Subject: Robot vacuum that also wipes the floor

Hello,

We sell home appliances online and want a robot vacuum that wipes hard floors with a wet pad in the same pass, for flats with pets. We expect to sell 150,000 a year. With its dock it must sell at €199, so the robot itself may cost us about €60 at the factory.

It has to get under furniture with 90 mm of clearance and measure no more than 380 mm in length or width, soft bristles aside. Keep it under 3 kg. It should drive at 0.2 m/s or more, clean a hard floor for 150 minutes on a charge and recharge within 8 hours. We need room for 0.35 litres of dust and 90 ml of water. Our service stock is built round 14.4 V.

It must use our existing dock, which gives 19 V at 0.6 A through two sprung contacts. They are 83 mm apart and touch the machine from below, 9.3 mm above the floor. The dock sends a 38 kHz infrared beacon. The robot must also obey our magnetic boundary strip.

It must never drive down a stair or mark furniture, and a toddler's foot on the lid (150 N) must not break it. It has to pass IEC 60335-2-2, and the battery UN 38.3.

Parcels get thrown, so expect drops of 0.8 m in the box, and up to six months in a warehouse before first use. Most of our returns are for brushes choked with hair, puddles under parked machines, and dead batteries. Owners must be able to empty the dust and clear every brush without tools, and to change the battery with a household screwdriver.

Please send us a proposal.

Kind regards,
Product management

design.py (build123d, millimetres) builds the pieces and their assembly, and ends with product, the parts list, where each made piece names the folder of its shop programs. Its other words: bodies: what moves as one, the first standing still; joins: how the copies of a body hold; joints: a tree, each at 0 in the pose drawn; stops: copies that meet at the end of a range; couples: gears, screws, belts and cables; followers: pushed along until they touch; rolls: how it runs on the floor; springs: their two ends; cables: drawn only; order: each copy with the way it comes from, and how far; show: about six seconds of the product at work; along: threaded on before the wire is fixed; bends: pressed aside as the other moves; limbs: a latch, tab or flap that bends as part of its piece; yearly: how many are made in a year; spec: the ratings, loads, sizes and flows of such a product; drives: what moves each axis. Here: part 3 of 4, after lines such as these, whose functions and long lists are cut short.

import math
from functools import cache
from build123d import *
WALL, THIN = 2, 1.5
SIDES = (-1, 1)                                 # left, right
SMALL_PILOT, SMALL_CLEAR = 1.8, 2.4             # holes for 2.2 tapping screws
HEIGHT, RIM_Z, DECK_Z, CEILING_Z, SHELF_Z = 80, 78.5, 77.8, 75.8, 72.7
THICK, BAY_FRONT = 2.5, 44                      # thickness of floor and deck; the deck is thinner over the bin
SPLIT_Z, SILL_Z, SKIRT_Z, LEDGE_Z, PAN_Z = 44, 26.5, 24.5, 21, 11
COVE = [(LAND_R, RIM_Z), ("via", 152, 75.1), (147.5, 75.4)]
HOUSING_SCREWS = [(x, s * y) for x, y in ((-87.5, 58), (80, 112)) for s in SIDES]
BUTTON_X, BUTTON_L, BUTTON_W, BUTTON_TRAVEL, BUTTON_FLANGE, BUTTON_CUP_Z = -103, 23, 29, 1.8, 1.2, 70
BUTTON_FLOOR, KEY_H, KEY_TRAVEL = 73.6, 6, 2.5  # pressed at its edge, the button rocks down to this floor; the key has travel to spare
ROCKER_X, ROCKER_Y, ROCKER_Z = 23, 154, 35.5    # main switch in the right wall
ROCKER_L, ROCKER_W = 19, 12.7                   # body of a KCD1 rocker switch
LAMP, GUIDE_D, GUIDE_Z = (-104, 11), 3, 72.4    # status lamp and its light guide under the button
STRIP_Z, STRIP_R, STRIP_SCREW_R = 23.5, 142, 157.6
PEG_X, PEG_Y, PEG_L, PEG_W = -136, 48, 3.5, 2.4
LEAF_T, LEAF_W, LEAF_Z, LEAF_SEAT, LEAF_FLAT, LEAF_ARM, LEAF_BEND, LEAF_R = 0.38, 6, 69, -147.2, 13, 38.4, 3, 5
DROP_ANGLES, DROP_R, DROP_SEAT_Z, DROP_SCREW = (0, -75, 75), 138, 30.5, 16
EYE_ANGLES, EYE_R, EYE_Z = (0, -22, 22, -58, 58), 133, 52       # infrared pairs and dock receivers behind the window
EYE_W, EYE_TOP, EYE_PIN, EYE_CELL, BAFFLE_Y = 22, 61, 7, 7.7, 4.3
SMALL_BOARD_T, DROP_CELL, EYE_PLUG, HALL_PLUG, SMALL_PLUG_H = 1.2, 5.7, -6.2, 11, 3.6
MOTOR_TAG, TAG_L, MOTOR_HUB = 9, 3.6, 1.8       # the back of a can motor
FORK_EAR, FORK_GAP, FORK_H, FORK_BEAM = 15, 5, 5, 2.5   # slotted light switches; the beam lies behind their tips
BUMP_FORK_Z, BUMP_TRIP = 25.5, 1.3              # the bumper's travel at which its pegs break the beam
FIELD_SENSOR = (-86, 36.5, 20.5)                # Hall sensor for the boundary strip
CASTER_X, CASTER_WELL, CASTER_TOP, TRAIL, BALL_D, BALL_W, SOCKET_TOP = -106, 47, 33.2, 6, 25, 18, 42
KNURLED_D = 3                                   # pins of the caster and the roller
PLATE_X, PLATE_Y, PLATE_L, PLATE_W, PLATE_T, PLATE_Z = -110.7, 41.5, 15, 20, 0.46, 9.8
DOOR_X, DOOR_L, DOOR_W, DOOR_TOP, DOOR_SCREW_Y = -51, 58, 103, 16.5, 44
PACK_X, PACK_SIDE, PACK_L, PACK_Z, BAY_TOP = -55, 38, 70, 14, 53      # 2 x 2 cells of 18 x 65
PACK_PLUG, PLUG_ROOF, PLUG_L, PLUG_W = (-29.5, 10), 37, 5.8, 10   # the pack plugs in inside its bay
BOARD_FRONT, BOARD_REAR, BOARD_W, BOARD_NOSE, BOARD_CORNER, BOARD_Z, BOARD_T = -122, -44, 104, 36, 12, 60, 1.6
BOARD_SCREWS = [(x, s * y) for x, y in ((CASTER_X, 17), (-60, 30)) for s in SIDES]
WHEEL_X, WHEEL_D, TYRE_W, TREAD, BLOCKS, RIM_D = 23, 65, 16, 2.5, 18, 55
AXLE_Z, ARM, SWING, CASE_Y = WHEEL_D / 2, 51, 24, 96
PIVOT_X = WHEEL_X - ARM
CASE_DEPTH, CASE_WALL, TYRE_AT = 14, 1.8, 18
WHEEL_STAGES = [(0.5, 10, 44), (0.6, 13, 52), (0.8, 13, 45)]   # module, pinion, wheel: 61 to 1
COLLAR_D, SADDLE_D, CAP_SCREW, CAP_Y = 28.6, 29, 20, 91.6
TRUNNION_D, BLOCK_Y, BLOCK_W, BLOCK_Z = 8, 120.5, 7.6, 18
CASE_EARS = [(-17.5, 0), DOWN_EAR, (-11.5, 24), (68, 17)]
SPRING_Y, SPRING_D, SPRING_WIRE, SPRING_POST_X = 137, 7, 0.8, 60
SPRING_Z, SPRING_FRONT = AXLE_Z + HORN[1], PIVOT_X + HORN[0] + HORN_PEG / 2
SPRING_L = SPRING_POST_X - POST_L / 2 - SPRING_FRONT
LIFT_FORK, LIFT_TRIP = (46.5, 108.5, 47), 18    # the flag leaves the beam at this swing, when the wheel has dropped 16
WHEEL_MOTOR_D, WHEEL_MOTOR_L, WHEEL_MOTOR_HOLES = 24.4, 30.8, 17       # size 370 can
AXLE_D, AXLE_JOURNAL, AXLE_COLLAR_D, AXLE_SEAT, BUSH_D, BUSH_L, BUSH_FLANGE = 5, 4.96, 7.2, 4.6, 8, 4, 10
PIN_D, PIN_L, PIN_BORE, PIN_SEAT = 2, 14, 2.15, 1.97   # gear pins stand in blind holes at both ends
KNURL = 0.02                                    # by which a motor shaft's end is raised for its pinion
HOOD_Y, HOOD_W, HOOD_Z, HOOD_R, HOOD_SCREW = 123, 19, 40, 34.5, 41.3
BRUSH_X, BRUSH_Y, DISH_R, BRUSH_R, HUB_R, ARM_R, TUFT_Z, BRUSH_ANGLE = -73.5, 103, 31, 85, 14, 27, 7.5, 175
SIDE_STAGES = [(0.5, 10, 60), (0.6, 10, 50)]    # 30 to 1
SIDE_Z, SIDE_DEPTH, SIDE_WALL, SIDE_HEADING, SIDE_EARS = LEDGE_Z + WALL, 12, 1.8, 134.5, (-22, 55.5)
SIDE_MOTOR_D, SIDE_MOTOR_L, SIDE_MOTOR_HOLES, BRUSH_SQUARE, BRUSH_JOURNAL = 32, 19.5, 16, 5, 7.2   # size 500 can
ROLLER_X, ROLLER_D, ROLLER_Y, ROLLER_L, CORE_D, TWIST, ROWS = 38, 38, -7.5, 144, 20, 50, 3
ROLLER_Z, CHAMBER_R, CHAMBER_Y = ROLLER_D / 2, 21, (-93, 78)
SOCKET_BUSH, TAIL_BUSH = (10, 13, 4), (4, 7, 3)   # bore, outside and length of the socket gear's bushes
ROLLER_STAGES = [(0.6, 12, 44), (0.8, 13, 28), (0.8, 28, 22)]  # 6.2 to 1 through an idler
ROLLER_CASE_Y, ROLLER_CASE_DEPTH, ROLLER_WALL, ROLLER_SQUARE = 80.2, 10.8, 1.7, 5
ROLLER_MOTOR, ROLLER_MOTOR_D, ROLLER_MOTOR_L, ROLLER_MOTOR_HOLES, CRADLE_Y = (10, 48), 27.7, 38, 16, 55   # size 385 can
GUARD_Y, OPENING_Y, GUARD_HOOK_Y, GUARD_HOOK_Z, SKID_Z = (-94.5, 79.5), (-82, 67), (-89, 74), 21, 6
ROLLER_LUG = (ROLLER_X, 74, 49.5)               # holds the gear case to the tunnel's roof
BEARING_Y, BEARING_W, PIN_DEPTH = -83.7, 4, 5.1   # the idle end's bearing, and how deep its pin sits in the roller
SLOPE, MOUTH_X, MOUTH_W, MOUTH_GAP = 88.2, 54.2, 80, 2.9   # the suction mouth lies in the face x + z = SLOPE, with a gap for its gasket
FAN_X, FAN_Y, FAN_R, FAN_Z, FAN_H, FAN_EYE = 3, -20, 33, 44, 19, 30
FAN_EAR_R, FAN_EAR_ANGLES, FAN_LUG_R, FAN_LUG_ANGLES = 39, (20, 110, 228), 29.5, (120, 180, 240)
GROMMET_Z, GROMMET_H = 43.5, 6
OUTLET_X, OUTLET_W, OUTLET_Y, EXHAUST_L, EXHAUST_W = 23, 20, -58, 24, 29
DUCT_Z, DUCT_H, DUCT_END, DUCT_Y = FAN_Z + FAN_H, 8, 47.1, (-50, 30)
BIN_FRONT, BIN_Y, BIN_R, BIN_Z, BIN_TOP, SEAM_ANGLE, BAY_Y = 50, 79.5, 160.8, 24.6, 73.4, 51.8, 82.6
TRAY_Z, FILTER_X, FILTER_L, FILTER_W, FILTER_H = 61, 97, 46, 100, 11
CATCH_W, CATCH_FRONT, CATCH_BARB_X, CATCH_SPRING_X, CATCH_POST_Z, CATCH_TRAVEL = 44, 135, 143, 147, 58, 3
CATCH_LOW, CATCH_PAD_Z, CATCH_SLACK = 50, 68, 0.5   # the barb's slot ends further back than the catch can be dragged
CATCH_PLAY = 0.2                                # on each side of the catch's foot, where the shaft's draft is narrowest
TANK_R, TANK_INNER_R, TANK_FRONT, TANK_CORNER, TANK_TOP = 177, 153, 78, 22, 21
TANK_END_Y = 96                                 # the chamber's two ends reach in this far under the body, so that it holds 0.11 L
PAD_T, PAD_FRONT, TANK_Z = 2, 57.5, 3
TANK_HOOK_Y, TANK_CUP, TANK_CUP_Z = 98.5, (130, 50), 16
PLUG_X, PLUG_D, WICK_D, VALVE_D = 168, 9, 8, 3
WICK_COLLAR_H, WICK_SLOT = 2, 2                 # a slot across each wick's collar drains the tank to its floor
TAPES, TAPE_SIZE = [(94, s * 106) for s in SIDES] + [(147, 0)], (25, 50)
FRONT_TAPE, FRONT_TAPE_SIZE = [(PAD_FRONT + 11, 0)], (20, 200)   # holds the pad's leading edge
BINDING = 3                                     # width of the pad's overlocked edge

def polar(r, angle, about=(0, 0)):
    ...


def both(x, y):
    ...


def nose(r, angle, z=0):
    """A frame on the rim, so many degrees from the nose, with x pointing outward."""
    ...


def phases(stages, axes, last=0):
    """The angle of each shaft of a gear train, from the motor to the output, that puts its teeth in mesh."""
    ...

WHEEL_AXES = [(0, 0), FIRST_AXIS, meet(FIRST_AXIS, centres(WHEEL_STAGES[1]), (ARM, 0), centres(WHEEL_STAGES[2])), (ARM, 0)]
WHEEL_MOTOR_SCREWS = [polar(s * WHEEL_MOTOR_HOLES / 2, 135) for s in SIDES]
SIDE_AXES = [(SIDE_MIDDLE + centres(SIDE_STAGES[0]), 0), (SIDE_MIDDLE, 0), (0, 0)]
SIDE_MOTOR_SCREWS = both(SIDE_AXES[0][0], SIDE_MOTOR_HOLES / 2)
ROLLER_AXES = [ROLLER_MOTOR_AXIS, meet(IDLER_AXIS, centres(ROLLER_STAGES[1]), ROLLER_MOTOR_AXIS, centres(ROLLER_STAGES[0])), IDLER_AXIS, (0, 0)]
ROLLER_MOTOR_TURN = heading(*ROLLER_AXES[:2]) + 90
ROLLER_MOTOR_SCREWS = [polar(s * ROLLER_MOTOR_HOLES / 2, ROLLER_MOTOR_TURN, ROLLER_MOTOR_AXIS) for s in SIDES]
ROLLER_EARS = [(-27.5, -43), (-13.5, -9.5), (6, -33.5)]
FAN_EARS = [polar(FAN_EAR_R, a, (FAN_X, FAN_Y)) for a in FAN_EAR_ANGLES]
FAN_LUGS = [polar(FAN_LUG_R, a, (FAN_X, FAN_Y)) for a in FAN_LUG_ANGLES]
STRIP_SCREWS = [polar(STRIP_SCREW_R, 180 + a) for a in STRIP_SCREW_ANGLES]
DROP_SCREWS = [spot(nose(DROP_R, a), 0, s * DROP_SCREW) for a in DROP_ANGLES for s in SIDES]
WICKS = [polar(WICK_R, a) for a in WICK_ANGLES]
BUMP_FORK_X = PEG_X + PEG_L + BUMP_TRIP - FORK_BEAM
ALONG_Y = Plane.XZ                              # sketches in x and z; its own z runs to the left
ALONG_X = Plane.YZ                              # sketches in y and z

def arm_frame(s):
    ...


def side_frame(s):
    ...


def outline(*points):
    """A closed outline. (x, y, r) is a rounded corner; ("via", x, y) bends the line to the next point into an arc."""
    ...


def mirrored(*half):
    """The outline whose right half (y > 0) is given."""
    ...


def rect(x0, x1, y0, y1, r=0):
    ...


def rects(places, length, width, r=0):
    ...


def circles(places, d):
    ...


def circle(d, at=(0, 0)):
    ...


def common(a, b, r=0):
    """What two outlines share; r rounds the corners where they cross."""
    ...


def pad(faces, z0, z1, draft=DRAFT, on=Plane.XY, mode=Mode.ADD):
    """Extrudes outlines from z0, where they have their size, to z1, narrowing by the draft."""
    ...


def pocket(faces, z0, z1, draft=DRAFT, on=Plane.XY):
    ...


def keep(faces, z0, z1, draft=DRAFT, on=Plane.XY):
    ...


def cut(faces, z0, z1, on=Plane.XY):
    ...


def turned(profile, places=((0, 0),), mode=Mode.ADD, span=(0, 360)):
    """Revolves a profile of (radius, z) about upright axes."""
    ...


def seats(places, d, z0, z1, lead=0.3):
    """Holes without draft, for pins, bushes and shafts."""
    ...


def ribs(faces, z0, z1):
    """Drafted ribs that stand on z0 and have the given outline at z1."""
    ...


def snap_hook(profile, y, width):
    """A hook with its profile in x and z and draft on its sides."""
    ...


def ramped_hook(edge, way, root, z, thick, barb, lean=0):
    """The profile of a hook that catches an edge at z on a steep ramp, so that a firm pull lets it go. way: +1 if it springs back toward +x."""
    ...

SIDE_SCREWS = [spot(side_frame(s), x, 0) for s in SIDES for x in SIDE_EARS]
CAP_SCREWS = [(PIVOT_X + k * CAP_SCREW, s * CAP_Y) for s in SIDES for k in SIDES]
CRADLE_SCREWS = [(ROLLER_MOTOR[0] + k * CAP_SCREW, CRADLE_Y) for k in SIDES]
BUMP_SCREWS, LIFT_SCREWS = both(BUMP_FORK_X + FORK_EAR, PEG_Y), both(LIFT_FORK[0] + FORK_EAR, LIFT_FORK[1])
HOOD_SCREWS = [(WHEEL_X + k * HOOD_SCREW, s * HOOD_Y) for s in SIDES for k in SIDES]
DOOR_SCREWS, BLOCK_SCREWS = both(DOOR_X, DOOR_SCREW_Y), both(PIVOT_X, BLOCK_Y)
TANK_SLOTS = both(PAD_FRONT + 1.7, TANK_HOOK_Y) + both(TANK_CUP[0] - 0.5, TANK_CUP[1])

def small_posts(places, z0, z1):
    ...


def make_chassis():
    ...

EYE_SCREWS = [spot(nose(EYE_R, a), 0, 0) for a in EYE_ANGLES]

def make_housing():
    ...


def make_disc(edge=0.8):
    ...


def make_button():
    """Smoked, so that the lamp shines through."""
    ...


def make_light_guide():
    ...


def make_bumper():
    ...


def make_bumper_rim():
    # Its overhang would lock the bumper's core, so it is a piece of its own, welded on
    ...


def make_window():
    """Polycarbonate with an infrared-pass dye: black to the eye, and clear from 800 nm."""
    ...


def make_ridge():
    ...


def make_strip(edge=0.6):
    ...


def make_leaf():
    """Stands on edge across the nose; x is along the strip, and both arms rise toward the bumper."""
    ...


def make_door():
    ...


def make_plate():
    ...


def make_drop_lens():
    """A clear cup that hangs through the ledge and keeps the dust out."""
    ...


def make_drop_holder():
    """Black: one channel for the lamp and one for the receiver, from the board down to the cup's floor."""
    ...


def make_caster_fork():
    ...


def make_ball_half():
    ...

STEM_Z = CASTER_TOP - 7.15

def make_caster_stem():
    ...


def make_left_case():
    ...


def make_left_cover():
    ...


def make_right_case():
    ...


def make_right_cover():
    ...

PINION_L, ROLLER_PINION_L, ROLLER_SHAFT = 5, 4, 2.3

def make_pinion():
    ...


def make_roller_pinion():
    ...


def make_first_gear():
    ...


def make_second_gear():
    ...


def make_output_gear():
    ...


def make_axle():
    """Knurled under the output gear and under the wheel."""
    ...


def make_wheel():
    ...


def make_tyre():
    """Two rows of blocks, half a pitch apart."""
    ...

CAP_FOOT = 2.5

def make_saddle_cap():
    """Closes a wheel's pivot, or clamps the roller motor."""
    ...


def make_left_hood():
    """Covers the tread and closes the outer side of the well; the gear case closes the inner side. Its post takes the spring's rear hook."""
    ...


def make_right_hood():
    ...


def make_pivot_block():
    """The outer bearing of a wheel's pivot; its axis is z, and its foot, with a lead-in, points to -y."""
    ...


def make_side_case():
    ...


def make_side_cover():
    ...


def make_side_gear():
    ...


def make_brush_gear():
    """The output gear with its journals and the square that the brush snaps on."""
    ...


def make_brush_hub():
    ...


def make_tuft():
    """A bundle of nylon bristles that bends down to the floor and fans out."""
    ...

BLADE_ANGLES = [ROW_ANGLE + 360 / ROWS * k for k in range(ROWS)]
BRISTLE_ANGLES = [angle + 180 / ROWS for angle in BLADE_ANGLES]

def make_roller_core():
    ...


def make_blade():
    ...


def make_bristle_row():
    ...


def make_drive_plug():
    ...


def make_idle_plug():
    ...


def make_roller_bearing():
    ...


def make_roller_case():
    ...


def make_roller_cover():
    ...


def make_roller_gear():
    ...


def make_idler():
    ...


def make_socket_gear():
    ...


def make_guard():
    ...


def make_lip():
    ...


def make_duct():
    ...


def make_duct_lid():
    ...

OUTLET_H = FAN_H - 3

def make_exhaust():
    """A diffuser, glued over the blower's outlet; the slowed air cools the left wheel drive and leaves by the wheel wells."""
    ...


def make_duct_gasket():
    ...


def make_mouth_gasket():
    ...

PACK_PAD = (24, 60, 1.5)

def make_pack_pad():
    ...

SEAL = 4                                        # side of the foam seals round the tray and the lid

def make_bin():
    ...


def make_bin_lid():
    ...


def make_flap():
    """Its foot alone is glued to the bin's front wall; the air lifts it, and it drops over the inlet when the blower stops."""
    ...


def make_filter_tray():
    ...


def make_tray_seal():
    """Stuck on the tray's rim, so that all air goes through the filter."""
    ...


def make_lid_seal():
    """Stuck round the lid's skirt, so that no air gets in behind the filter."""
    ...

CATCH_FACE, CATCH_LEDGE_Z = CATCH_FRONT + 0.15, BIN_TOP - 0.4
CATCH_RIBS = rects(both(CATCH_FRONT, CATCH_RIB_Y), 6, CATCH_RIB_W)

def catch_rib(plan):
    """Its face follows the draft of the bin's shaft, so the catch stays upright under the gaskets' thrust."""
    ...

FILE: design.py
def make_catch():
    half, low = CATCH_W / 2 - CATCH_PLAY, CATCH_LOW
    with BuildPart() as part:
        turned([(130, low), (BIN_R - WALL - 0.56, low), (BIN_R - WALL - 0.38, CATCH_PAD_Z), (BIN_R - 0.1, CATCH_PAD_Z), (BIN_R - 0.2, RIM_Z), *COVE,
                (130, COVE[-1][1])], span=(-15, 15))
        keep(rect(CATCH_FACE, 170, -half, half, 1.5), low - 1, HEIGHT)
        cut(rect(CATCH_FRONT - 1, CATCH_FRONT + 2.7, -half - 1, half + 1), CATCH_LEDGE_Z, HEIGHT)
        add([catch_rib(plan) for plan in CATCH_RIBS])
        pocket(common(rect(CATCH_FRONT + 3.4, 170, THIN + 0.3 - half, half - THIN - 0.3, 1), circle(2 * (BIN_R - 4))), low - 1, BIN_TOP - 0.3)
        pad(outline((CATCH_BARB_X - 4.5, 75), (CATCH_BARB_X, 75), (CATCH_BARB_X, DECK_Z - 0.4), (CATCH_BARB_X - 1, DECK_Z - 0.4)), -6, 6, 0, ALONG_Y)
        small_posts([(CATCH_SPRING_X, 0)], BIN_TOP, CATCH_POST_Z - WALL)   # a washer under the bin's post keeps the catch in
    return part.part


# ---------------------------------------------------------------- mop tank
def tank_plan(inset=0):
    return common(circle(2 * (TANK_R - inset)), rect(TANK_FRONT + inset, 200, -200, 200), TANK_CORNER - inset)


def band_plan(inset=0):
    """The water chamber: a band round the tail of the robot."""
    inner = common(circle(2 * (TANK_INNER_R + inset)), rect(0, 200, -TANK_END_Y - inset, TANK_END_Y + inset), 12 + inset)
    with BuildSketch() as sketch:
        add(tank_plan(inset))
        add(inner, mode=Mode.SUBTRACT)
        fillet([v for v in sketch.vertices() if abs(abs(v.Y) - TANK_END_Y - inset) < 0.01 and v.X < TANK_FRONT + 5], 6 - inset)
    return sketch.face()


def pad_plan(inset=0):
    with BuildSketch() as sketch:
        add(tank_plan(inset))
        add(mirrored((PAD_FRONT + inset, 103 - inset, 1.5), (67 + inset / 2, 106 - inset, 12), (83 + inset, 133 - inset / 2), (100, 120)))
    return sketch.face()


def make_tank_base():
    top = TANK_Z + WALL
    with BuildPart() as part:
        pad(pad_plan(), TANK_Z, top, 0)
        pad(band_plan(1.9) - band_plan(2.9), top, top + 1.2, 0)   # tongue that locates the cover for welding
        pad(circles(WICKS, WICK_D + 3), top, top + WICK_COLLAR_H, 0)
        pocket(circles(WICKS, WICK_D), top + WICK_COLLAR_H, TANK_Z - 1)
        pocket(rects(WICKS, WICK_SLOT, WICK_D + 4), top + WICK_COLLAR_H, top)
        ribs([rect(PAD_FRONT + 2, PAD_FRONT + 6, s * 89, s * 90.2) for s in SIDES], top, PAN_Z)
        ribs(rects(both(*TANK_CUP), 18.3, 20.3, 5), top, TANK_TOP - 0.5)   # sockets round the chassis' cups take knocks off the hooks
        pocket(rects(both(*TANK_CUP), 14.3, 16.3, 3), TANK_TOP - 0.5, top)
        ribs(rects(both(TANK_CUP[0], TANK_CUP[1] - 5.5), 10, 1.2), top, TANK_CUP_Z)
        for places, way, z, thick, barb in ((TANK_SLOTS[:2], 1, PAN_Z + THICK, 1.15, 0.6), (TANK_SLOTS[2:], -1, TANK_CUP_Z + WALL, 1.5, 0.9)):
            for x, y in places:
                edge = x - way * 1.7
                add(snap_hook(ramped_hook(edge, way, top, z - 0.07, thick, barb, 0.14), y, 6))
                cut(rect(edge + way * 0.1, edge - way * 1.3, y - 3, y + 3), TANK_Z - 1, top + 0.5)
    return part.part


def make_tank_cover():
    base = TANK_Z + WALL
    with BuildPart() as part:
        pad(band_plan(), base, TANK_TOP, 1)
        fillet(part.edges().group_by(Axis.Z)[-1], 2.5)
        pocket(band_plan(1.8), base - 0.1, TANK_TOP - 1.8, 1)
        seats([(PLUG_X, 0)], PLUG_D, TANK_TOP, TANK_TOP - 3)
    return part.part


def make_fill_plug():
    """Shuts the tank airtight. Its valve lets air in only while the pad sucks water through the wicks, so a wet pad stops the flow."""
    r = PLUG_D / 2
    with BuildPart() as part:
        turned([(VALVE_D / 2 - 0.15, 1.5), (6, 1.5), (6, 0), (r + 0.3, 0), (r + 0.3, -3.5), (r - 0.6, -4.5), (r - 1.9, -4.5), (r - 2, 0),
                (VALVE_D / 2 - 0.15, 0)])
        pad(rect(-3.5, 3.5, -19, -4.9, 2), 0, 1.5, 0)
    return part.part


WICK_H = 5


def make_wick():
    with BuildPart() as part:
        pad(circle(WICK_D + 1), 0, WICK_H, 0)
    return part.part


def make_mop_pad():
    # As the floor presses it; free, its pile stands 1 higher
    with BuildPart() as part:
        pad(pad_plan(BINDING), 0, PAD_T, 0)
    return part.part


# ---------------------------------------------------------------- circuit boards
MAIN_OUTLINE = [(BOARD_REAR, -BOARD_W / 2), (BOARD_REAR, BOARD_W / 2), (BOARD_FRONT + BOARD_CORNER, BOARD_W / 2), (BOARD_FRONT, BOARD_NOSE / 2),
                (BOARD_FRONT, -BOARD_NOSE / 2), (BOARD_FRONT + BOARD_CORNER, -BOARD_W / 2)]
box_outline = lambda x0, x1, y: [(x0, -y), (x1, -y), (x1, y), (x0, y)]
BOARDS = {   # outline, thickness, holes (place, diameter)
    "main": (MAIN_OUTLINE, BOARD_T, [(p, SMALL_CLEAR) for p in BOARD_SCREWS]),
    "drop": (box_outline(-4.5, 4.5, 19), SMALL_BOARD_T, [(p, SMALL_CLEAR) for p in both(0, DROP_SCREW)]),
    "eye": (box_outline(-11, 9, EYE_W / 2), SMALL_BOARD_T, [((0, 0), SMALL_CLEAR), ((0, EYE_PIN), 2)]),
    "hall": (box_outline(-6, 15, 11.3), SMALL_BOARD_T, [((0, 0), SMALL_CLEAR)]),
    "field": (box_outline(-4, 15, 6), SMALL_BOARD_T, [((0, 0), SMALL_CLEAR)]),
}


def bare_board(kind, plated=()):
    corners, thickness, drills = BOARDS[kind]
    with BuildPart() as part:
        pad(outline(*corners), 0, thickness, 0)
        cut([circle(d, place) for place, d in [*drills, *plated]], -1, thickness + 1)
    return part.part


def make_main_board():
    return bare_board("main")


def make_drop_board():
    return bare_board("drop")


def make_eye_board():
    return bare_board("eye")


def make_field_board():
    return bare_board("field")


def make_hall_board():
    return bare_board("hall", [(tag, 1.7) for tag in both(0, MOTOR_TAG)])


# ---------------------------------------------------------------- springs
SPRINGS = {   # wire, outer diameter, active coils, free length, fitted length, ends
    "wheel": (SPRING_WIRE, SPRING_D, 64, 63, SPRING_L, "hooks"),   # its hooks reach on round the peg and the post
    "button": (0.4, 8, 3, 11, DECK_Z - BUTTON_CUP_Z, "closed"),
    "catch": (0.6, 6.8, 8, 20, BIN_TOP - 0.3 - CATCH_POST_Z, "closed"),
}


def tube(outer, bore, length):
    with BuildPart() as part:
        turned([(bore / 2, 0), (outer / 2, 0), (outer / 2, length), (bore / 2, length)])
    return part.part


def spring(kind):
    wire, outer, _, _, fitted, _ = SPRINGS[kind]
    return tube(outer, outer - 2 * wire, fitted)


def make_wheel_spring():
    return spring("wheel")


def make_button_spring():
    return spring("button")


def make_catch_spring():
    return spring("catch")


# ---------------------------------------------------------------- bought parts
@cache
def screw(d, length, head, high, tapping=True):
    point = [(0.1 * d, -length), (d / 2, 0.8 * d - length)] if tapping else [(0.38 * d, -length), (d / 2, 0.12 * d - length)]
    with BuildPart() as part:
        turned([(0, -length), *point, (d / 2, 0), (head / 2, 0), (head / 2, 0.55 * high), (0.32 * head, high), (0, high)])
        cut(rects([(0, 0)], 0.5 * head, 0.12 * head) + rects([(0, 0)], 0.12 * head, 0.5 * head), 0.45 * high, high)
    return part.part


def tapping(d, length):
    return screw(d, length, *{2.2: (4.2, 1.83), 2.9: (5.5, 2.41)}[d])


def dowel(d, length):
    with BuildPart() as part:
        turned([(0, 0), (0.4 * d, 0), (d / 2, 0.1 * d), (d / 2, length - 0.1 * d), (0.4 * d, length), (0, length)])
    return part.part


def flanged_bush():
    bore, neck = (AXLE_D + 0.03) / 2, BUSH_L - 1
    with BuildPart() as part:
        turned([(bore, 0), (BUSH_D / 2, 0), (BUSH_D / 2, neck), (BUSH_FLANGE / 2, neck), (BUSH_FLANGE / 2, BUSH_L), (bore, BUSH_L)])
    return part.part


def can_motor(d, length, boss, shaft, pitch, thread, ring=0):
    """A brushed can motor: its face is z = 0, with two tapped holes on x and two tags behind."""
    with BuildPart() as part:
        turned([(shaft / 2 + 0.03, 1.7), (boss / 2, 1.7), (boss / 2, 0), (d / 2, 0, 0.8), (d / 2, -length, 0.5), (3, -length), (3, -length - MOTOR_HUB),
                (shaft / 2 + 0.03, -length - MOTOR_HUB)])
        if ring:
            pad(circle(ring) - circle(d - 1), -8, -32, 0)
        pad(rects([(s * MOTOR_TAG, 0) for s in SIDES], 0.5, 1.5), -length, -length - TAG_L, 0)
        cut(circles([(s * pitch / 2, 0) for s in SIDES], thread), -4, 1)
    return part.part


def motor_threads(pitch, d, lead):
    return [{"male": False, "d": d, "pitch": lead, "from": [s * pitch / 2, 0, 0], "to": [s * pitch / 2, 0, -4]} for s in SIDES]


def motor_shaft(d, tail, nose_end):
    r = (d + KNURL) / 2
    with BuildPart() as part:
        turned([(0, -tail), (d / 2, -tail), (d / 2, 2.4), (r, 2.4), (r, nose_end - 0.2), (r - 0.2, nose_end), (0, nose_end)])
    return part.part


def blower():
    out_x, out_y = OUTLET_X - FAN_X, OUTLET_Y - FAN_Y
    ears = [polar(FAN_EAR_R, a) for a in FAN_EAR_ANGLES]
    with BuildPart() as part:
        pad(circle(2 * FAN_R), 0, FAN_H, 0)
        pad(rects([(out_x, FAN_H / 2)], OUTLET_W, OUTLET_H, 1), 0, -out_y, 0, ALONG_Y)
        pad(circle(26), 0, -11, 0)
        pad([Rot(0, 0, a) * rect(FAN_R - 5, FAN_EAR_R + 5.5, -5.5, 5.5, 5) for a in FAN_EAR_ANGLES], 1.5, 3.5, 0)
        cut(circle(57, (2.5, 0)), THIN, FAN_H - THIN)
        cut(rects([(out_x, FAN_H / 2)], OUTLET_W - 3, OUTLET_H - 3), 0, 1 - out_y, ALONG_Y)
        cut(circle(FAN_EYE), FAN_H - 3, FAN_H + 1)
        cut(circle(3.06), -9, 3)
        cut(circles(ears, 6.6), 1, 4)
        cut(circles([polar(FAN_LUG_R, a) for a in FAN_LUG_ANGLES], SMALL_PILOT), FAN_H - 7, FAN_H + 1)
    return part.part


def impeller():
    with BuildPart() as part:
        turned([(0, -8.9), (1.5, -8.9), (1.5, 2), (26, 2), (26, 3.2), (6, 3.2), (2, 9), (0, 9)])
        pad([Rot(0, 0, 40 * k) * outline((12, 0), ("via", 19.5, 3.5), (23.6, 10.5), (23, 11.2), ("via", 19, 4.3), (12, 1)) for k in range(9)], 3, FAN_H - 3.5, 0)
        pad(circle(52) - circle(FAN_EYE), FAN_H - 3.5, FAN_H - 2.5, 0)
    return part.part


def grommet():
    with BuildPart() as part:
        turned([(2.2, 0), (4.5, 0), (4.5, 2), (3.3, 2), (3.3, 4), (4.5, 4), (4.5, GROMMET_H), (2.2, GROMMET_H)])
    return part.part


def battery():
    with BuildPart() as part:
        pad(rects([(0, PACK_SIDE / 2)], PACK_SIDE, PACK_SIDE, 9), -PACK_L / 2, PACK_L / 2, 0, ALONG_Y)
    return part.part


def pack_socket():
    """A panel socket; z = 0 is under its flange."""
    with BuildPart() as part:
        pad(rects([(0, 0)], PLUG_L, PLUG_W), -4, 6, 0)
        pad(rects([(0, 0)], PLUG_L, PLUG_W + 3), 0, 1, 0)
        cut(rects([(0, 0)], PLUG_L - 1.8, PLUG_W - 1.8), -4, 2)
    return part.part


def pack_plug():
    with BuildPart() as part:
        pad(rects([(0, 0)], PLUG_L, PLUG_W), -12, -4, 0)
        pad(rects([(0, 0)], PLUG_L - 1.78, PLUG_W - 1.78), -4, 1.8, 0)
    return part.part


def filter_pack():
    with BuildPart() as part:
        pad(rects([(0, 0)], FILTER_L, FILTER_W, 1), 0, FILTER_H, 0)
        pad([outline((y - 1.9, FILTER_H + 0.1), (y, 1), (y + 1.9, FILTER_H + 0.1)) for y in range(-44, 45, 4)], 2 - FILTER_L / 2, FILTER_L / 2 - 2, 0, ALONG_X,
            Mode.SUBTRACT)
    return part.part


def filter_foam():
    with BuildPart() as part:
        pad(rects([(0, 0)], FILTER_L + 4, FILTER_W + 4, 3), 1, FILTER_H - 2, 0)
        cut(rects([(0, 0)], FILTER_L, FILTER_W, 1), 0, FILTER_H)
    return part.part


def light_fork():
    with BuildPart() as part:
        pad(rect(0, 11.5, -4.5, 4.5), 0, FORK_H, 0)
        pad(rect(8, FORK_EAR + 3, -3, 3, 2.9), 0, 1.6, 0)
        cut([rect(-1, 6.5, -FORK_GAP / 2, FORK_GAP / 2), circle(SMALL_CLEAR, (FORK_EAR, 0))], -1, 6)
    return part.part


def rocker():
    with BuildPart() as part:
        pad(rects([(0, 0)], ROCKER_L, ROCKER_W), 0, -11, 0)
        pad(rects([(0, 0)], 21, 15), 0, 2, 0)
        pad(rects([(s * 3.5, 0) for s in SIDES], 0.8, 4.8), -11, -17.1, 0)
        pad(outline((-8.3, 2), (8.3, 2), (8.3, 5.09), (0, 3.1), (-8.3, 3.08)), -5, 5, 0, ALONG_Y)
    return part.part


def key_body():
    with BuildPart() as part:
        pad(rects([(0, 0)], 6, 6), 0, 3.5, 0)
        cut(circle(3.6), 0.5, 4)
    return part.part


def key_plunger():
    with BuildPart() as part:
        pad(circle(3.5), 0.5 + KEY_TRAVEL, KEY_H, 0)
    return part.part


def tape(size):
    with BuildPart() as part:
        pad(rects([(0, 0)], *size, 3), 0, 0.5, 0)
    return part.part


def binding():
    """The overlocked edge of the mop pad."""
    with BuildPart() as part:
        pad(pad_plan(), 0, PAD_T, 0)
        cut(pad_plan(BINDING), -1, PAD_T + 1)
    return part.part


def air_valve():
    """A duckbill; z = 0 is the top of its flange."""
    r = VALVE_D / 2
    with BuildPart() as part:
        turned([(0.7, 1.5), (r, 1.5), (r, 0), (r + 0.8, 0), (r + 0.8, -0.6), (r, -0.6), (r, -4.5), (0, -4.5), (0, -2), (0.7, -2)])
        cut([outline((s * r, -1.5), (s * 0.3, -4.5), (s * (r + 1), -4.5)) for s in SIDES], -2, 2, ALONG_Y)
    return part.part


def plain_bush(bore, outer, length):
    return tube(outer, bore + 0.02, length)


# ---------------------------------------------------------------- places
def down(places, z):
    return [Location((*p, z)) for p in places]


def up(places, z):
    return [Location((*p, z), (180, 0, 0)) for p in places]


def in_arms(places, z, angle=0, tilt=0):
    return [arm_frame(s) * Location((u, -s * v, z), (0, 0, -s * angle)) * Rot(tilt, 0, 0) for s in SIDES for u, v in places]


def in_sides(places, z, angle=0, tilt=0):
    return [side_frame(s) * Location((*p, z), (0, 0, -s * angle)) * Rot(tilt, 0, 0) for s in SIDES for p in places]


def across(x, y, z):
    """A frame whose z runs to the right."""
    return Plane((x, y, z), (1, 0, 0), (0, 1, 0)).location


def in_roller_case(places, z, angle=0):
    return [across(ROLLER_X, ROLLER_CASE_Y, ROLLER_Z) * Location((*p, z), (0, 0, angle)) for p in places]


WHEEL_PHASE, SIDE_PHASE = phases(WHEEL_STAGES, WHEEL_AXES), phases(SIDE_STAGES, SIDE_AXES, BRUSH_ANGLE - SIDE_HEADING)
ROLLER_PHASE = phases(ROLLER_STAGES, ROLLER_AXES)
ROLLER = across(ROLLER_X, ROLLER_Y, ROLLER_Z)
BALL = across(CASTER_X - TRAIL, 0, BALL_D / 2)
BRUSHES = [Location((BRUSH_X, s * BRUSH_Y, 0), (0, 0, -s * BRUSH_ANGLE)) for s in SIDES]
LEAF = Plane((LEAF_SEAT, 0, LEAF_Z), (0, 1, 0), (-1, 0, 0)).location
HALL_AT, FAN_TOP = -WHEEL_MOTOR_L - MOTOR_HUB, GROMMET_Z + GROMMET_H - 0.5
SMALL_TOP = DROP_SEAT_Z + THIN + SMALL_BOARD_T

# What each pin of a lead carries: both ends have this order, and the wires run straight, pin 1 to pin 1
SWITCHED = ("+3V3", "OUT", "GND")
PINS = {
    "wheel": ("A", "+3V3", "GND", "COUNT", "B"), "blower": ("VBAT", "GND", "PWM", "TACHO"), "roller": ("A", "B"), "brush": ("SUPPLY", "LOW"),
    "battery": ("CELLS", "NTC", "GND"), "switch": ("FUSED", "VBAT"), "dock": ("DOCK", "GND"),
    "eye": ("+3V3", "LAMPS", "OUT", "BEACON", "GND"), "drop": ("+3V3", "LAMPS", "OUT", "GND"), "lift": SWITCHED, "bump": SWITCHED, "field": SWITCHED,
}

# Pitch of the power plugs that have as many pins as a sensor's; all other plugs have 2, so the two can't be crossed
PITCHES = {"wheel": 2.5, "blower": 2.5, "battery": 2.5}

# Sockets on the main board: place, and the angle of the row of pins
REAR_ROW, FRONT_ROW, SIDE_ROW = BOARD_REAR - 4.5, BOARD_FRONT + 4.5, BOARD_W / 2 - 4.5
WHEEL_SOCKET_Y = 41.5
SOCKETS = {
    "left wheel": (REAR_ROW, -WHEEL_SOCKET_Y, 90), "blower": (REAR_ROW, -16, 90), "battery": (REAR_ROW, PACK_PLUG[1], 90),
    "roller": (REAR_ROW, 20, 90), "main switch": (REAR_ROW, 29, 90), "right wheel": (REAR_ROW, WHEEL_SOCKET_Y, 90),
    "front eye": (-113.5, 27, 90), "front drop": (-113.5, -27, 90), "dock": (FRONT_ROW, 0, 90), "field": (-94, SIDE_ROW, 0),
    **{f"{side} {name}": (x, s * y, turn) for side, s in zip(("left", "right"), SIDES) for name, x, y, turn in (
        ("lift", -58, SIDE_ROW, 0), ("drop", -69, SIDE_ROW, 0), ("wall eye", -82, SIDE_ROW, 0), ("brush", -103, SIDE_ROW, 0),
        ("bump", FRONT_ROW, 9, 90), ("eye", -107.5, 37, 90))},
}
PLUG_Z = BOARD_Z + BOARD_T + 6


if __name__ == "__main__":
    small, small_long, long = tapping(2.2, 6.5), tapping(2.2, 9.5), tapping(2.9, 9.5)
    washer, bush, pinion_10, cap, fork = tube(6, 2.7, 0.5), flanged_bush(), make_pinion(), make_saddle_cap(), light_fork()
    patch, front_tape = tape(TAPE_SIZE), tape(FRONT_TAPE_SIZE)

    def copies(piece, places):
        return [place * piece for place in places]

    assembly = Compound(children=[
        Location() * make_chassis(),  # Chassis-1
        Location() * make_housing(),  # Upper housing-1
        Location() * make_disc(),  # Top disc-1
        *copies(long, up(HOUSING_SCREWS, SPLIT_Z - WALL)),  # Housing screw
        Pos(BUTTON_X, 0) * make_button(),  # Button-1
        Pos(BUTTON_X, 0, BUTTON_CUP_Z) * make_button_spring(),  # Button spring-1
        Pos(*LAMP, GUIDE_Z) * make_light_guide(),  # Light guide-1
        Location() * make_bumper(),  # Bumper-1
        Location() * make_bumper_rim(),  # Bumper rim-1
        Location() * make_window(),  # Window-1
        Location() * make_ridge(),  # Rubbing strip-1
        Location() * make_strip(),  # Retaining strip-1
        *copies(small, up(STRIP_SCREWS, STRIP_Z + 1.8)),  # Strip screw
        LEAF * make_leaf(),  # Bumper leaf spring-1
        LEAF * Pos(0, 0, LEAF_T) * small,  # Leaf screw-1

        Pos(DOOR_X, 0) * make_door(),  # Battery door-1
        *copies(long, up(DOOR_SCREWS, DOOR_TOP - WALL)),  # Door screw
        Pos(PACK_X, 0, PACK_Z) * battery(),  # Battery-1
        Pos(*PACK_PLUG, PLUG_ROOF + WALL) * pack_socket(),  # Battery socket-1
        Pos(*PACK_PLUG, PLUG_ROOF + WALL) * pack_plug(),  # Battery plug-1
        Pos(PACK_X - 4, 0, BAY_TOP - PACK_PAD[2]) * make_pack_pad(),  # Battery pad-1
        *copies(make_plate(), down(both(PLATE_X, PLATE_Y), PLATE_Z - PLATE_T)),  # Charging plate
        across(ROCKER_X, ROCKER_Y, ROCKER_Z) * Rot(0, 0, 180) * rocker(),  # Main switch-1
        Pos(0, 0, BOARD_Z) * make_main_board(),  # Main board-1
        *copies(small, down(BOARD_SCREWS, BOARD_Z + BOARD_T)),  # Board screw
        Pos(BUTTON_X, 0, BOARD_Z + BOARD_T) * key_body(),  # Start key-1
        Pos(BUTTON_X, 0, BOARD_Z + BOARD_T) * key_plunger(),  # Start key plunger-1
        *copies(make_drop_lens(), [nose(DROP_R, a, DROP_SEAT_Z) for a in DROP_ANGLES]),  # Drop sensor lens
        *copies(make_drop_holder(), [nose(DROP_R, a, DROP_SEAT_Z) for a in DROP_ANGLES]),  # Drop sensor holder
        *copies(make_drop_board(), [nose(DROP_R, a, SMALL_TOP) * Rot(180, 0, 0) for a in DROP_ANGLES]),  # Drop sensor board
        *copies(small_long, down(DROP_SCREWS, SMALL_TOP)),  # Drop sensor screw
        *copies(make_eye_board(), [nose(EYE_R, a, EYE_Z - SMALL_BOARD_T) for a in EYE_ANGLES]),  # Obstacle sensor board
        *copies(small, up(EYE_SCREWS, EYE_Z - SMALL_BOARD_T)),  # Obstacle sensor screw
        *copies(fork, down(both(BUMP_FORK_X, PEG_Y), BUMP_FORK_Z) + down(both(*LIFT_FORK[:2]), LIFT_FORK[2])),  # Light fork

        *copies(small, down(BUMP_SCREWS, BUMP_FORK_Z + 1.6) + down(LIFT_SCREWS, LIFT_FORK[2] + 1.6)),  # Light fork screw
        *copies(make_hall_board(), in_arms([(0, 0)], HALL_AT, 45, 180)),  # Hall board
        Location(FIELD_SENSOR, (0, 0, 180)) * make_field_board(),  # Field sensor board-1
        Pos(FIELD_SENSOR) * Pos(0, 0, SMALL_BOARD_T) * small,  # Field sensor screw-1

        Pos(CASTER_X, 0) * make_caster_fork(),  # Caster fork-1
        Pos(CASTER_X, 0, STEM_Z) * make_caster_stem(),  # Caster stem-1
        *copies(make_ball_half(), [BALL, BALL * Rot(180, 0, 0)]),  # Caster roller half
        BALL * Pos(0, 0, -14) * dowel(KNURLED_D, 28),  # Caster axle-1

        arm_frame(-1) * make_left_case(),  # Left gear case-1
        arm_frame(1) * make_right_case(),  # Right gear case-1
        arm_frame(-1) * make_left_cover(),  # Left gear cover-1
        arm_frame(1) * make_right_cover(),  # Right gear cover-1
        *copies(small, in_arms(CASE_EARS, CASE_DEPTH + WALL)),  # Gear cover screw
        *copies(can_motor(WHEEL_MOTOR_D, WHEEL_MOTOR_L, 6.4, PIN_D, WHEEL_MOTOR_HOLES, 3), in_arms([(0, 0)], 0, 135)),  # Wheel motor
        *copies(motor_shaft(PIN_D, WHEEL_MOTOR_L + 8, 9), in_arms([(0, 0)], 0)),  # Wheel motor shaft
        *copies(screw(3, 5, 5.6, 2.4, False), in_arms(WHEEL_MOTOR_SCREWS, WALL)),  # Wheel motor screw
        *copies(tube(11, PIN_D - 0.05, 2.5), in_arms([(0, 0)], -WHEEL_MOTOR_L - 8)),  # Encoder magnet
        *copies(pinion_10, in_arms([(0, 0)], 3.6, WHEEL_PHASE[0]) + in_sides(SIDE_AXES[:1], 5, SIDE_PHASE[0])),  # Motor pinion
        *copies(make_first_gear(), in_arms(WHEEL_AXES[1:2], 0, WHEEL_PHASE[1])),  # First gear
        *copies(make_second_gear(), in_arms(WHEEL_AXES[2:3], 0, WHEEL_PHASE[2])),  # Second gear
        *copies(dowel(PIN_D, PIN_L), in_arms(WHEEL_AXES[1:3], 1)),  # Gear pin
        *copies(make_output_gear(), in_arms(WHEEL_AXES[3:], 0)),  # Output gear
        *copies(make_axle(), in_arms(WHEEL_AXES[3:], 0)),  # Wheel axle
        *copies(bush, in_arms(WHEEL_AXES[3:], 0) + in_arms(WHEEL_AXES[3:], CASE_DEPTH + BUSH_L, 0, 180)),  # Axle bush
        *copies(make_wheel(), in_arms(WHEEL_AXES[3:], 0)),  # Wheel
        *copies(make_tyre(), in_arms(WHEEL_AXES[3:], 0, 90)),  # Tyre
        *copies(make_pivot_block(), [Plane((PIVOT_X, s * BLOCK_Y, AXLE_Z), (1, 0, 0), (0, -1, 0)).location for s in SIDES]),  # Pivot block
        *copies(long, up(BLOCK_SCREWS, BLOCK_Z - WALL)),  # Pivot block screw
        *copies(cap, down(both(PIVOT_X, CAP_Y), AXLE_Z) + down([(ROLLER_MOTOR[0], CRADLE_Y)], ROLLER_MOTOR[1])),  # Saddle cap
        *copies(long, down(CAP_SCREWS, AXLE_Z + CAP_FOOT) + down(CRADLE_SCREWS, ROLLER_MOTOR[1] + CAP_FOOT)),  # Cap screw
        Pos(WHEEL_X, -HOOD_Y, HOOD_Z) * make_left_hood(),  # Left wheel hood-1
        Pos(WHEEL_X, HOOD_Y, HOOD_Z) * make_right_hood(),  # Right wheel hood-1
        *copies(small, down(HOOD_SCREWS, HOOD_Z + WALL)),  # Hood screw
        *copies(make_wheel_spring(), [Location((SPRING_FRONT, s * SPRING_Y, SPRING_Z), (0, 90, 0)) for s in SIDES]),  # Wheel spring

        *copies(make_side_case(), in_sides([(0, 0)], 0)),  # Side gear case
        *copies(make_side_cover(), in_sides([(0, 0)], 0)),  # Side gear cover
        *copies(long, down(SIDE_SCREWS, SIDE_Z + SIDE_DEPTH + SIDE_WALL)),  # Side drive screw
        *copies(can_motor(SIDE_MOTOR_D, SIDE_MOTOR_L, 6.2, PIN_D, SIDE_MOTOR_HOLES, 2), in_sides(SIDE_AXES[:1], SIDE_DEPTH + SIDE_WALL, 90, 180)),  # Side motor
        *copies(motor_shaft(PIN_D, SIDE_MOTOR_L + 1, 9), in_sides(SIDE_AXES[:1], SIDE_DEPTH + SIDE_WALL, 0, 180)),  # Side motor shaft
        *copies(screw(2, 4, 4, 1.6, False), in_sides(SIDE_MOTOR_SCREWS, SIDE_DEPTH, 0, 180)),  # Side motor screw
        *copies(make_side_gear(), in_sides(SIDE_AXES[1:2], 0, SIDE_PHASE[1])),  # Side gear
        *copies(dowel(PIN_D, 12), in_sides(SIDE_AXES[1:2], 0.8) + in_roller_case(ROLLER_AXES[1:3], 0.8)),  # Short gear pin
        *copies(make_brush_gear(), in_sides(SIDE_AXES[2:], 0, SIDE_PHASE[2])),  # Brush gear
        *copies(make_brush_hub(), BRUSHES),  # Brush hub
        *copies(make_tuft(), [brush * Rot(0, 0, 120 * k) for brush in BRUSHES for k in range(3)]),  # Bristle tuft

        *copies(make_roller_case(), in_roller_case([(0, 0)], 0)),  # Roller gear case
        *copies(make_roller_cover(), in_roller_case([(0, 0)], 0)),  # Roller gear cover
        *copies(small, in_roller_case(ROLLER_EARS, ROLLER_CASE_DEPTH + ROLLER_WALL)),  # Roller cover screw
        *copies(can_motor(ROLLER_MOTOR_D, ROLLER_MOTOR_L, 10, ROLLER_SHAFT, ROLLER_MOTOR_HOLES, 2.5, SADDLE_D), in_roller_case(ROLLER_AXES[:1], 0, ROLLER_MOTOR_TURN)),  # Roller motor
        *copies(motor_shaft(ROLLER_SHAFT, ROLLER_MOTOR_L + 1, 7), in_roller_case(ROLLER_AXES[:1], 0)),  # Roller motor shaft
        *copies(screw(2.5, 5, 5, 2.1, False), in_roller_case(ROLLER_MOTOR_SCREWS, ROLLER_WALL)),  # Roller motor screw
        *copies(make_roller_pinion(), in_roller_case(ROLLER_AXES[:1], 2.4, ROLLER_PHASE[0])),  # Roller pinion
        *copies(make_roller_gear(), in_roller_case(ROLLER_AXES[1:2], 0, ROLLER_PHASE[1])),  # Roller gear
        *copies(make_idler(), in_roller_case(ROLLER_AXES[2:3], 0, ROLLER_PHASE[2])),  # Idler gear
        *copies(make_socket_gear(), in_roller_case(ROLLER_AXES[3:], 0)),  # Socket gear
        *copies(plain_bush(*SOCKET_BUSH), in_roller_case(ROLLER_AXES[3:], ROLLER_WALL)),  # Socket bush
        *copies(plain_bush(*TAIL_BUSH), in_roller_case(ROLLER_AXES[3:], ROLLER_CASE_DEPTH)),  # Socket tail bush
        Pos(ROLLER_LUG) * Pos(0, 0, CAP_FOOT) * long,  # Roller drive screw-1
        ROLLER * make_roller_core(),  # Roller core-1
        *copies(make_blade(), [ROLLER * Rot(0, 0, a - TWIST / 2) for a in BLADE_ANGLES]),  # Roller blade
        *copies(make_bristle_row(), [ROLLER * Rot(0, 0, a) for a in BRISTLE_ANGLES]),  # Bristle row
        ROLLER * Pos(0, 0, ROLLER_L / 2) * make_drive_plug(),  # Roller drive end-1
        ROLLER * Rot(180, 0, 0) * Pos(0, 0, ROLLER_L / 2) * make_idle_plug(),  # Roller idle end-1
        ROLLER * Rot(180, 0, 0) * Pos(0, 0, ROLLER_L / 2 - PIN_DEPTH) * dowel(KNURLED_D, 12),  # Roller pin-1
        across(ROLLER_X, BEARING_Y, ROLLER_Z) * Rot(180, 0, 0) * make_roller_bearing(),  # Roller bearing-1
        Location() * make_guard(),  # Roller guard-1
        Pos(0, sum(OPENING_Y) / 2) * ALONG_Y.location * make_lip(),  # Guard lip-1

        Pos(FAN_X, FAN_Y, FAN_Z) * blower(),  # Blower-1
        Pos(FAN_X, FAN_Y, FAN_Z) * impeller(),  # Blower impeller-1
        *copies(grommet(), down(FAN_EARS, GROMMET_Z)),  # Blower grommet
        *copies(washer, down(FAN_EARS, FAN_TOP)),  # Blower washer
        *copies(small, down(FAN_EARS, FAN_TOP + 0.5)),  # Blower screw
        Location() * make_duct(),  # Suction duct-1
        Location() * make_duct_lid(),  # Suction duct lid-1
        *copies(small, down(FAN_LUGS, DUCT_Z + THIN)),  # Duct screw
        Pos(OUTLET_X, OUTLET_Y + 5, FAN_Z + FAN_H / 2) * ALONG_Y.location * make_exhaust(),  # Exhaust duct-1
        Pos(DUCT_END, sum(DUCT_Y) / 2, DUCT_Z + THIN + DUCT_H / 2) * ALONG_X.location * make_duct_gasket(),  # Duct gasket-1
        Plane((MOUTH_X, ROLLER_Y, SLOPE - MOUTH_X), (0, 1, 0), (1, 0, 1)).location * make_mouth_gasket(),  # Mouth gasket-1

        Location() * make_bin(),  # Dust bin-1
        Location() * make_bin_lid(),  # Bin lid-1
        Pos(0, 0, BIN_TOP - SEAL) * make_lid_seal(),  # Lid seal-1
        Location() * make_flap(),  # Inlet flap-1
        Location() * make_filter_tray(),  # Filter tray-1
        Pos(FILTER_X, 0, TRAY_Z + 1.8 - FILTER_H) * filter_pack(),  # Filter-1
        Pos(FILTER_X, 0, TRAY_Z + 1.8 - FILTER_H) * filter_foam(),  # Filter foam-1
        Pos(0, 0, TRAY_Z + 1.8) * make_tray_seal(),  # Tray seal-1
        Location() * make_catch(),  # Bin catch-1
        Pos(CATCH_SPRING_X, 0, CATCH_POST_Z) * make_catch_spring(),  # Catch spring-1
        *copies(washer, up([(CATCH_SPRING_X, 0)], CATCH_POST_Z - WALL)),  # Catch washer
        *copies(small, up([(CATCH_SPRING_X, 0)], CATCH_POST_Z - WALL - 0.5)),  # Catch screw

        Location() * make_tank_base(),  # Tank base-1
        Location() * make_tank_cover(),  # Tank cover-1
        Pos(PLUG_X, 0, TANK_TOP) * make_fill_plug(),  # Fill plug-1
        Pos(PLUG_X, 0, TANK_TOP) * air_valve(),  # Air valve-1
        *copies(make_wick(), down(WICKS, PAD_T)),  # Wick
        *copies(patch, down(TAPES, PAD_T + 0.5)),  # Hook tape
        *copies(patch, down(TAPES, PAD_T)),  # Loop tape
        *copies(front_tape, down(FRONT_TAPE, PAD_T + 0.5)),  # Front hook tape
        *copies(front_tape, down(FRONT_TAPE, PAD_T)),  # Front loop tape
        Location() * make_mop_pad(),  # Mop pad-1
        Location() * binding(),  # Pad binding-1
    ])


# ---------------------------------------------------------------- product
BLACK, GLOSS, GREY, PALE, IVORY = "#2b2b2d plastic", "#111112 plastic", "#5b6170 plastic", "#b4b3c0 plastic", "#e8e6dc plastic"
ACETAL, WATER = "acetal (POM)", "#3f86ad plastic"   # the tank is translucent
MADE = {   # name: folder, material, finish
    "Chassis": ("chassis", "PC-ABS", "#1e1e1f plastic"), "Upper housing": ("housing", "ABS", BLACK), "Top disc": ("disc", "ABS", "#38383a plastic"),
    "Button": ("button", "PC", "#38383a plastic"), "Light guide": ("light_guide", "PC", "clear"),
        "Button spring": ("button_spring", "stainless steel 304", "stainless steel"),
    "Bumper": ("bumper", "ABS", BLACK), "Bumper rim": ("bumper_rim", "ABS", BLACK), "Window": ("window", "PC", "#0b0908 plastic"),
    "Rubbing strip": ("ridge", "rubber EPDM", "black rubber"), "Retaining strip": ("strip", "ABS", "#1e1e1f plastic"),
    "Bumper leaf spring": ("leaf", "stainless spring steel 301", "stainless steel"),
    "Battery door": ("door", "ABS", "#1e1e1f plastic"), "Battery pad": ("pack_pad", "foam", "black foam"), "Charging plate": ("plate", "steel DC01", "nickel"),
    "Main board": ("main_board", "FR4", "green"), "Drop sensor board": ("drop_board", "FR4", "green"), "Obstacle sensor board": ("eye_board", "FR4", "green"),
    "Hall board": ("hall_board", "FR4", "green"), "Field sensor board": ("field_board", "FR4", "green"),
    "Drop sensor lens": ("drop_lens", "PC", "clear"), "Drop sensor holder": ("drop_holder", "ABS", GLOSS),
    "Caster fork": ("caster_fork", ACETAL, GLOSS), "Caster stem": ("caster_stem", "cold-heading steel C10C", "zinc steel"),
        "Caster roller half": ("ball_half", "ABS", GLOSS),
    "Left gear case": ("left_case", "ABS", GLOSS), "Right gear case": ("right_case", "ABS", GLOSS),
    "Left gear cover": ("left_cover", "ABS", GLOSS), "Right gear cover": ("right_cover", "ABS", GLOSS),
    "Motor pinion": ("pinion", "brass C360", "brass"), "First gear": ("first_gear", ACETAL, IVORY), "Second gear": ("second_gear", "PA6", IVORY),
    "Output gear": ("output_gear", ACETAL, IVORY), "Wheel axle": ("axle", "cold-heading steel C10C", "zinc steel"),
    "Wheel": ("wheel", "ABS", GLOSS), "Tyre": ("tyre", "TPE", "#222220 rubber"), "Pivot block": ("pivot_block", ACETAL, GLOSS),
    "Saddle cap": ("saddle_cap", ACETAL, GLOSS), "Left wheel hood": ("left_hood", "ABS", GLOSS), "Right wheel hood": ("right_hood", "ABS", GLOSS),
    "Wheel spring": ("wheel_spring", "stainless steel 304", "stainless steel"),
    "Side gear case": ("side_case", "PA6", GLOSS), "Side gear cover": ("side_cover", "PA6", GLOSS), "Side gear": ("side_gear", "PA6", IVORY),
    "Brush gear": ("brush_gear", ACETAL, IVORY), "Brush hub": ("brush_hub", "PA6", PALE),
    "Roller gear case": ("roller_case", "PA6", GLOSS), "Roller gear cover": ("roller_cover", "PA6", GLOSS),
        "Roller pinion": ("roller_pinion", "brass C360", "brass"),
    "Roller gear": ("roller_gear", ACETAL, IVORY), "Idler gear": ("idler", "PA6", IVORY), "Socket gear": ("socket_gear", ACETAL, IVORY),
    "Roller core": ("roller_core", "ABS", PALE), "Roller blade": ("blade", "rubber EPDM", "#b4b3c0 rubber"), "Roller drive end": ("drive_plug", "ABS", PALE),
    "Roller idle end": ("idle_plug", "ABS", PALE), "Roller bearing": ("roller_bearing", ACETAL, IVORY),
    "Roller guard": ("guard", "ABS", PALE), "Guard lip": ("lip", "rubber EPDM", "black rubber"),
    "Suction duct": ("duct", "ABS", GREY), "Suction duct lid": ("duct_lid", "ABS", GREY), "Exhaust duct": ("exhaust", "ABS", GREY),
    "Duct gasket": ("duct_gasket", "foam", "grey foam"), "Mouth gasket": ("mouth_gasket", "foam", "grey foam"),
    "Dust bin": ("bin", "PC-ABS", BLACK), "Bin lid": ("bin_lid", "PC-ABS", BLACK), "Inlet flap": ("flap", "rubber EPDM", "black rubber"),
        "Filter tray": ("filter_tray", "ABS", GREY),
    "Tray seal": ("tray_seal", "foam", "grey foam"), "Lid seal": ("lid_seal", "foam", "grey foam"), "Bin catch": ("catch", "ABS", BLACK),
        "Catch spring": ("catch_spring", "stainless steel 304", "stainless steel"),
    "Tank base": ("tank_base", "ABS", WATER), "Tank cover": ("tank_cover", "ABS", WATER), "Fill plug": ("fill_plug", "silicone", "#4a7f9c rubber"),
    "Wick": ("wick", "felt", "#6fb0d4 felt"), "Mop pad": ("mop_pad", "fabric", "#6fb0d4 fabric"),
}
STANDARD = {
    "TAPPING 2.2x6.5": ["Strip screw", "Leaf screw", "Obstacle sensor screw", "Light fork screw", "Field sensor screw", "Gear cover screw",
                        "Hood screw", "Roller cover screw", "Blower screw", "Duct screw", "Catch screw", "Board screw"],
    "TAPPING 2.2x9.5": ["Drop sensor screw"],
    "TAPPING 2.9x9.5": ["Housing screw", "Door screw", "Pivot block screw", "Cap screw", "Side drive screw", "Roller drive screw"],
    # The motors' screws lock by a dry nylon patch and take 0.15 N m; liquid compound would crack the ABS cases
    "ISO7045 M3x5": ["Wheel motor screw"], "ISO7045 M2x4": ["Side motor screw"], "ISO7045 M2.5x5": ["Roller motor screw"],
    "ISO7089 M2.5": ["Catch washer", "Blower washer"], "SWITCH rocker": ["Main switch"],
    "ISO2338 2x14": ["Gear pin"], "ISO2338 2x12": ["Short gear pin"],
}
WHEEL_MOTOR, SIDE_MOTOR = "DC motor size 370, 12 V 2 W, 4800 rpm at 2.5 mNm, knurled shaft with a tail", "DC motor size 500, 12 V 1 W, 4800 rpm at 1.2 mNm, knurled shaft"
BRUSH_MOTOR, FAN = "DC motor size 385, 12 V 8 W, 7500 rpm at 8 mNm, knurled shaft", "brushless DC motor with centrifugal blower, 14.4 V 15 W, 13000 rpm, with PWM input and tacho"
FILTER = "pleated air filter 100 x 46 x 11 with a foam band"
KEY = "push switch 6 x 6 x 6 with overtravel, closes at 1 mm of 2.5 mm, 12 V 50 mA"
TAPE, LONG_TAPE = "hook-and-loop tape 25 x 50", "hook-and-loop tape 20 x 200"


def unit(name, material, finish, grams, **more):
    return {"bought": name, "material": material, "finish": finish, "grams": grams, **more}


PIECES = {
    **{name: {"folder": folder, "material": material, "finish": finish} for name, (folder, material, finish) in MADE.items()},
    **{name: {"bought": size, **({"finish": "blackened steel"} if "TAPPING" in size else {})} for size, names in STANDARD.items() for name in names},
    "Wheel motor": unit(WHEEL_MOTOR, "steel", "zinc steel", 50, threads=motor_threads(WHEEL_MOTOR_HOLES, 3, 0.5)),
    "Wheel motor shaft": unit(WHEEL_MOTOR, "steel", "steel", 1.2),
    "Side motor": unit(SIDE_MOTOR, "steel", "#e2b320 plastic", 44, threads=motor_threads(SIDE_MOTOR_HOLES, 2, 0.4)),
    "Side motor shaft": unit(SIDE_MOTOR, "steel", "steel", 0.7),
    "Roller motor": unit(BRUSH_MOTOR, "steel", "zinc steel", 82, threads=motor_threads(ROLLER_MOTOR_HOLES, 2.5, 0.45)),
    "Roller motor shaft": unit(BRUSH_MOTOR, "steel", "steel", 1.5),
    "Blower": unit(FAN, "PBT-GF30", GLOSS, 95), "Blower impeller": unit(FAN, "PBT-GF30", IVORY, 25),
    "Blower grommet": unit("rubber grommet 4.4 x 9 x 6 for a 6.6 hole", "rubber", "black rubber", 0.3),
    "Encoder magnet": unit("plastic-bonded ferrite ring magnet 11 x 2 x 2.5, 12 poles", "ferrite", "dark grey", 1),
    "Caster axle": unit("steel pin 3 x 28, one end knurled", "steel", "zinc steel", 1.5),
    "Roller pin": unit("steel pin 3 x 12, one end knurled", "steel", "zinc steel", 0.7),
    "Axle bush": unit("sintered bronze bush 5 x 8 x 4, flange 10 x 1", "sintered bronze", "bronze", 1),
    "Socket bush": unit("sintered bronze bush 10 x 13 x 4, oil-filled", "sintered bronze", "bronze", 1.5),
    "Socket tail bush": unit("sintered bronze bush 4 x 7 x 3, oil-filled", "sintered bronze", "bronze", 0.5),
    "Battery": unit("lithium-ion battery pack 4S1P 18650, 14.4 V 2200 mAh, with protection board and thermistor", "plastic", "#1d6fd0 plastic", 188),
    "Battery socket": unit("connector, keyed 3-pole panel socket, 2.5 mm pitch, 3 A", "PA6", "white plastic", 0.7),
    "Battery plug": unit("connector, keyed 3-pole plug, 2.5 mm pitch, 3 A", "PA6", "white plastic", 0.5),
    "Start key": unit(KEY, "plastic", GLOSS, 0.2), "Start key plunger": unit(KEY, "plastic", GLOSS, 0.05),
    "Light fork": unit("slotted optical switch 3.3 V, 5 mm gap, with lead", "plastic", GLOSS, 1),
    "Bristle tuft": unit("tuft of nylon bristles 0.15 x 65", "PA6", "#e9e9e9 plastic", 0.6, flexible=True),
    "Bristle row": unit("row of 24 tufts of nylon bristles, 9 high, set with wire staples", "PA6", "#2c2b28 plastic", 3, flexible=True),
    "Filter": unit(FILTER, "paper", "white", 12), "Filter foam": unit(FILTER, "foam", "grey foam", 0.3),
    "Hook tape": unit(TAPE, "fabric", "white fabric", 0.4), "Loop tape": unit(TAPE, "fabric", "white fabric", 0.4),
    "Front hook tape": unit(LONG_TAPE, "fabric", "white fabric", 1.3), "Front loop tape": unit(LONG_TAPE, "fabric", "white fabric", 1.3),
    "Pad binding": unit("polyester overlock yarn, sewn 3 wide", "fabric", "#9dbbd6 fabric", 1),
    "Air valve": unit("silicone duckbill valve 3 mm, opens at 3 mbar", "silicone", "#4a7f9c rubber", 0.05),   # the water's head is 1.4 mbar
}
PIECES["Bumper leaf spring"]["flexible"] = True
PIECES["Charging plate"]["set"] = True


def named(piece, *numbers):
    return [f"{piece}-{n}" for n in numbers]


def put(copies, way=None, travel=40, **more):
    return {"put": [copies] if isinstance(copies, str) else copies, **({"from": list(way), "travel": travel} if way else {}), **more}


def group(name, *steps):
    return {"group": name, "steps": list(steps)}


def hinge(name, on, at, axis, **more):
    return {"name": name, "type": "hinge", "on": on, "moves": name, "at": list(at), "axis": list(axis), **more}


def slide(name, on, at, axis, travel, **more):
    return {"name": name, "type": "slide", "on": on, "moves": name, "at": list(at), "axis": list(axis), "range": [0, travel], **more}


def train(shafts, gears, stages):
    """Couples each shaft of a gear train, from the motor on, to the next."""
    return [{"follows": a, "drive": b, "ratio": -wheel / pinion, "between": [p, q]} for a, b, p, q,
            (_, pinion, wheel) in zip(shafts, shafts[1:], gears, gears[1:], stages)]


def lead(socket, d, *points, **more):
    """A ribbon from a socket of the main board, with a wire for each pin."""
    (x, y, row), kind = SOCKETS[socket], socket.split()[-1]
    return ribbon(row, d, [WIRES.get(pin, "red") for pin in PINS[kind]], (x, y, PLUG_Z), *points, pitch=PITCHES.get(kind, 2), **more)


def ribbon(row, d, colours, *points, ends=(), on="frame", pitch=2):
    """Wires side by side, from a row of pins at that angle to a plug, or to the tags given as ends."""
    way, flat, wires = [*map(Vector, points)], Vector(polar(1, row)), [[] for _ in colours]
    if ends:
        way.append((Vector(ends[0]) + Vector(ends[1])) / 2)
    for k, point in enumerate(way):
        last = k == len(way) - 1
        along = (way[k + (not last)] - way[max(k - 1, 0)]).normalized()
        flat = (flat - along * flat.dot(along)).normalized() if k else flat
        places = [point + flat * (n - (len(wires) - 1) / 2) * (d + 0.1 if k else pitch) for n in range(len(wires))]
        for wire, place in zip(wires, sorted(map(Vector, ends), key=flat.dot) if ends and last else places):
            wire.append([on if last else "frame", list(place), list(along)])
    return [{"d": d, "finish": f"{colour} plastic", "through": wire} for colour, wire in zip(colours, wires)]


UP, DOWN, REAR, FRONT, RIGHT, LEFT = (0, 0, 1), (0, 0, -1), (1, 0, 0), (-1, 0, 0), (0, 1, 0), (0, -1, 0)
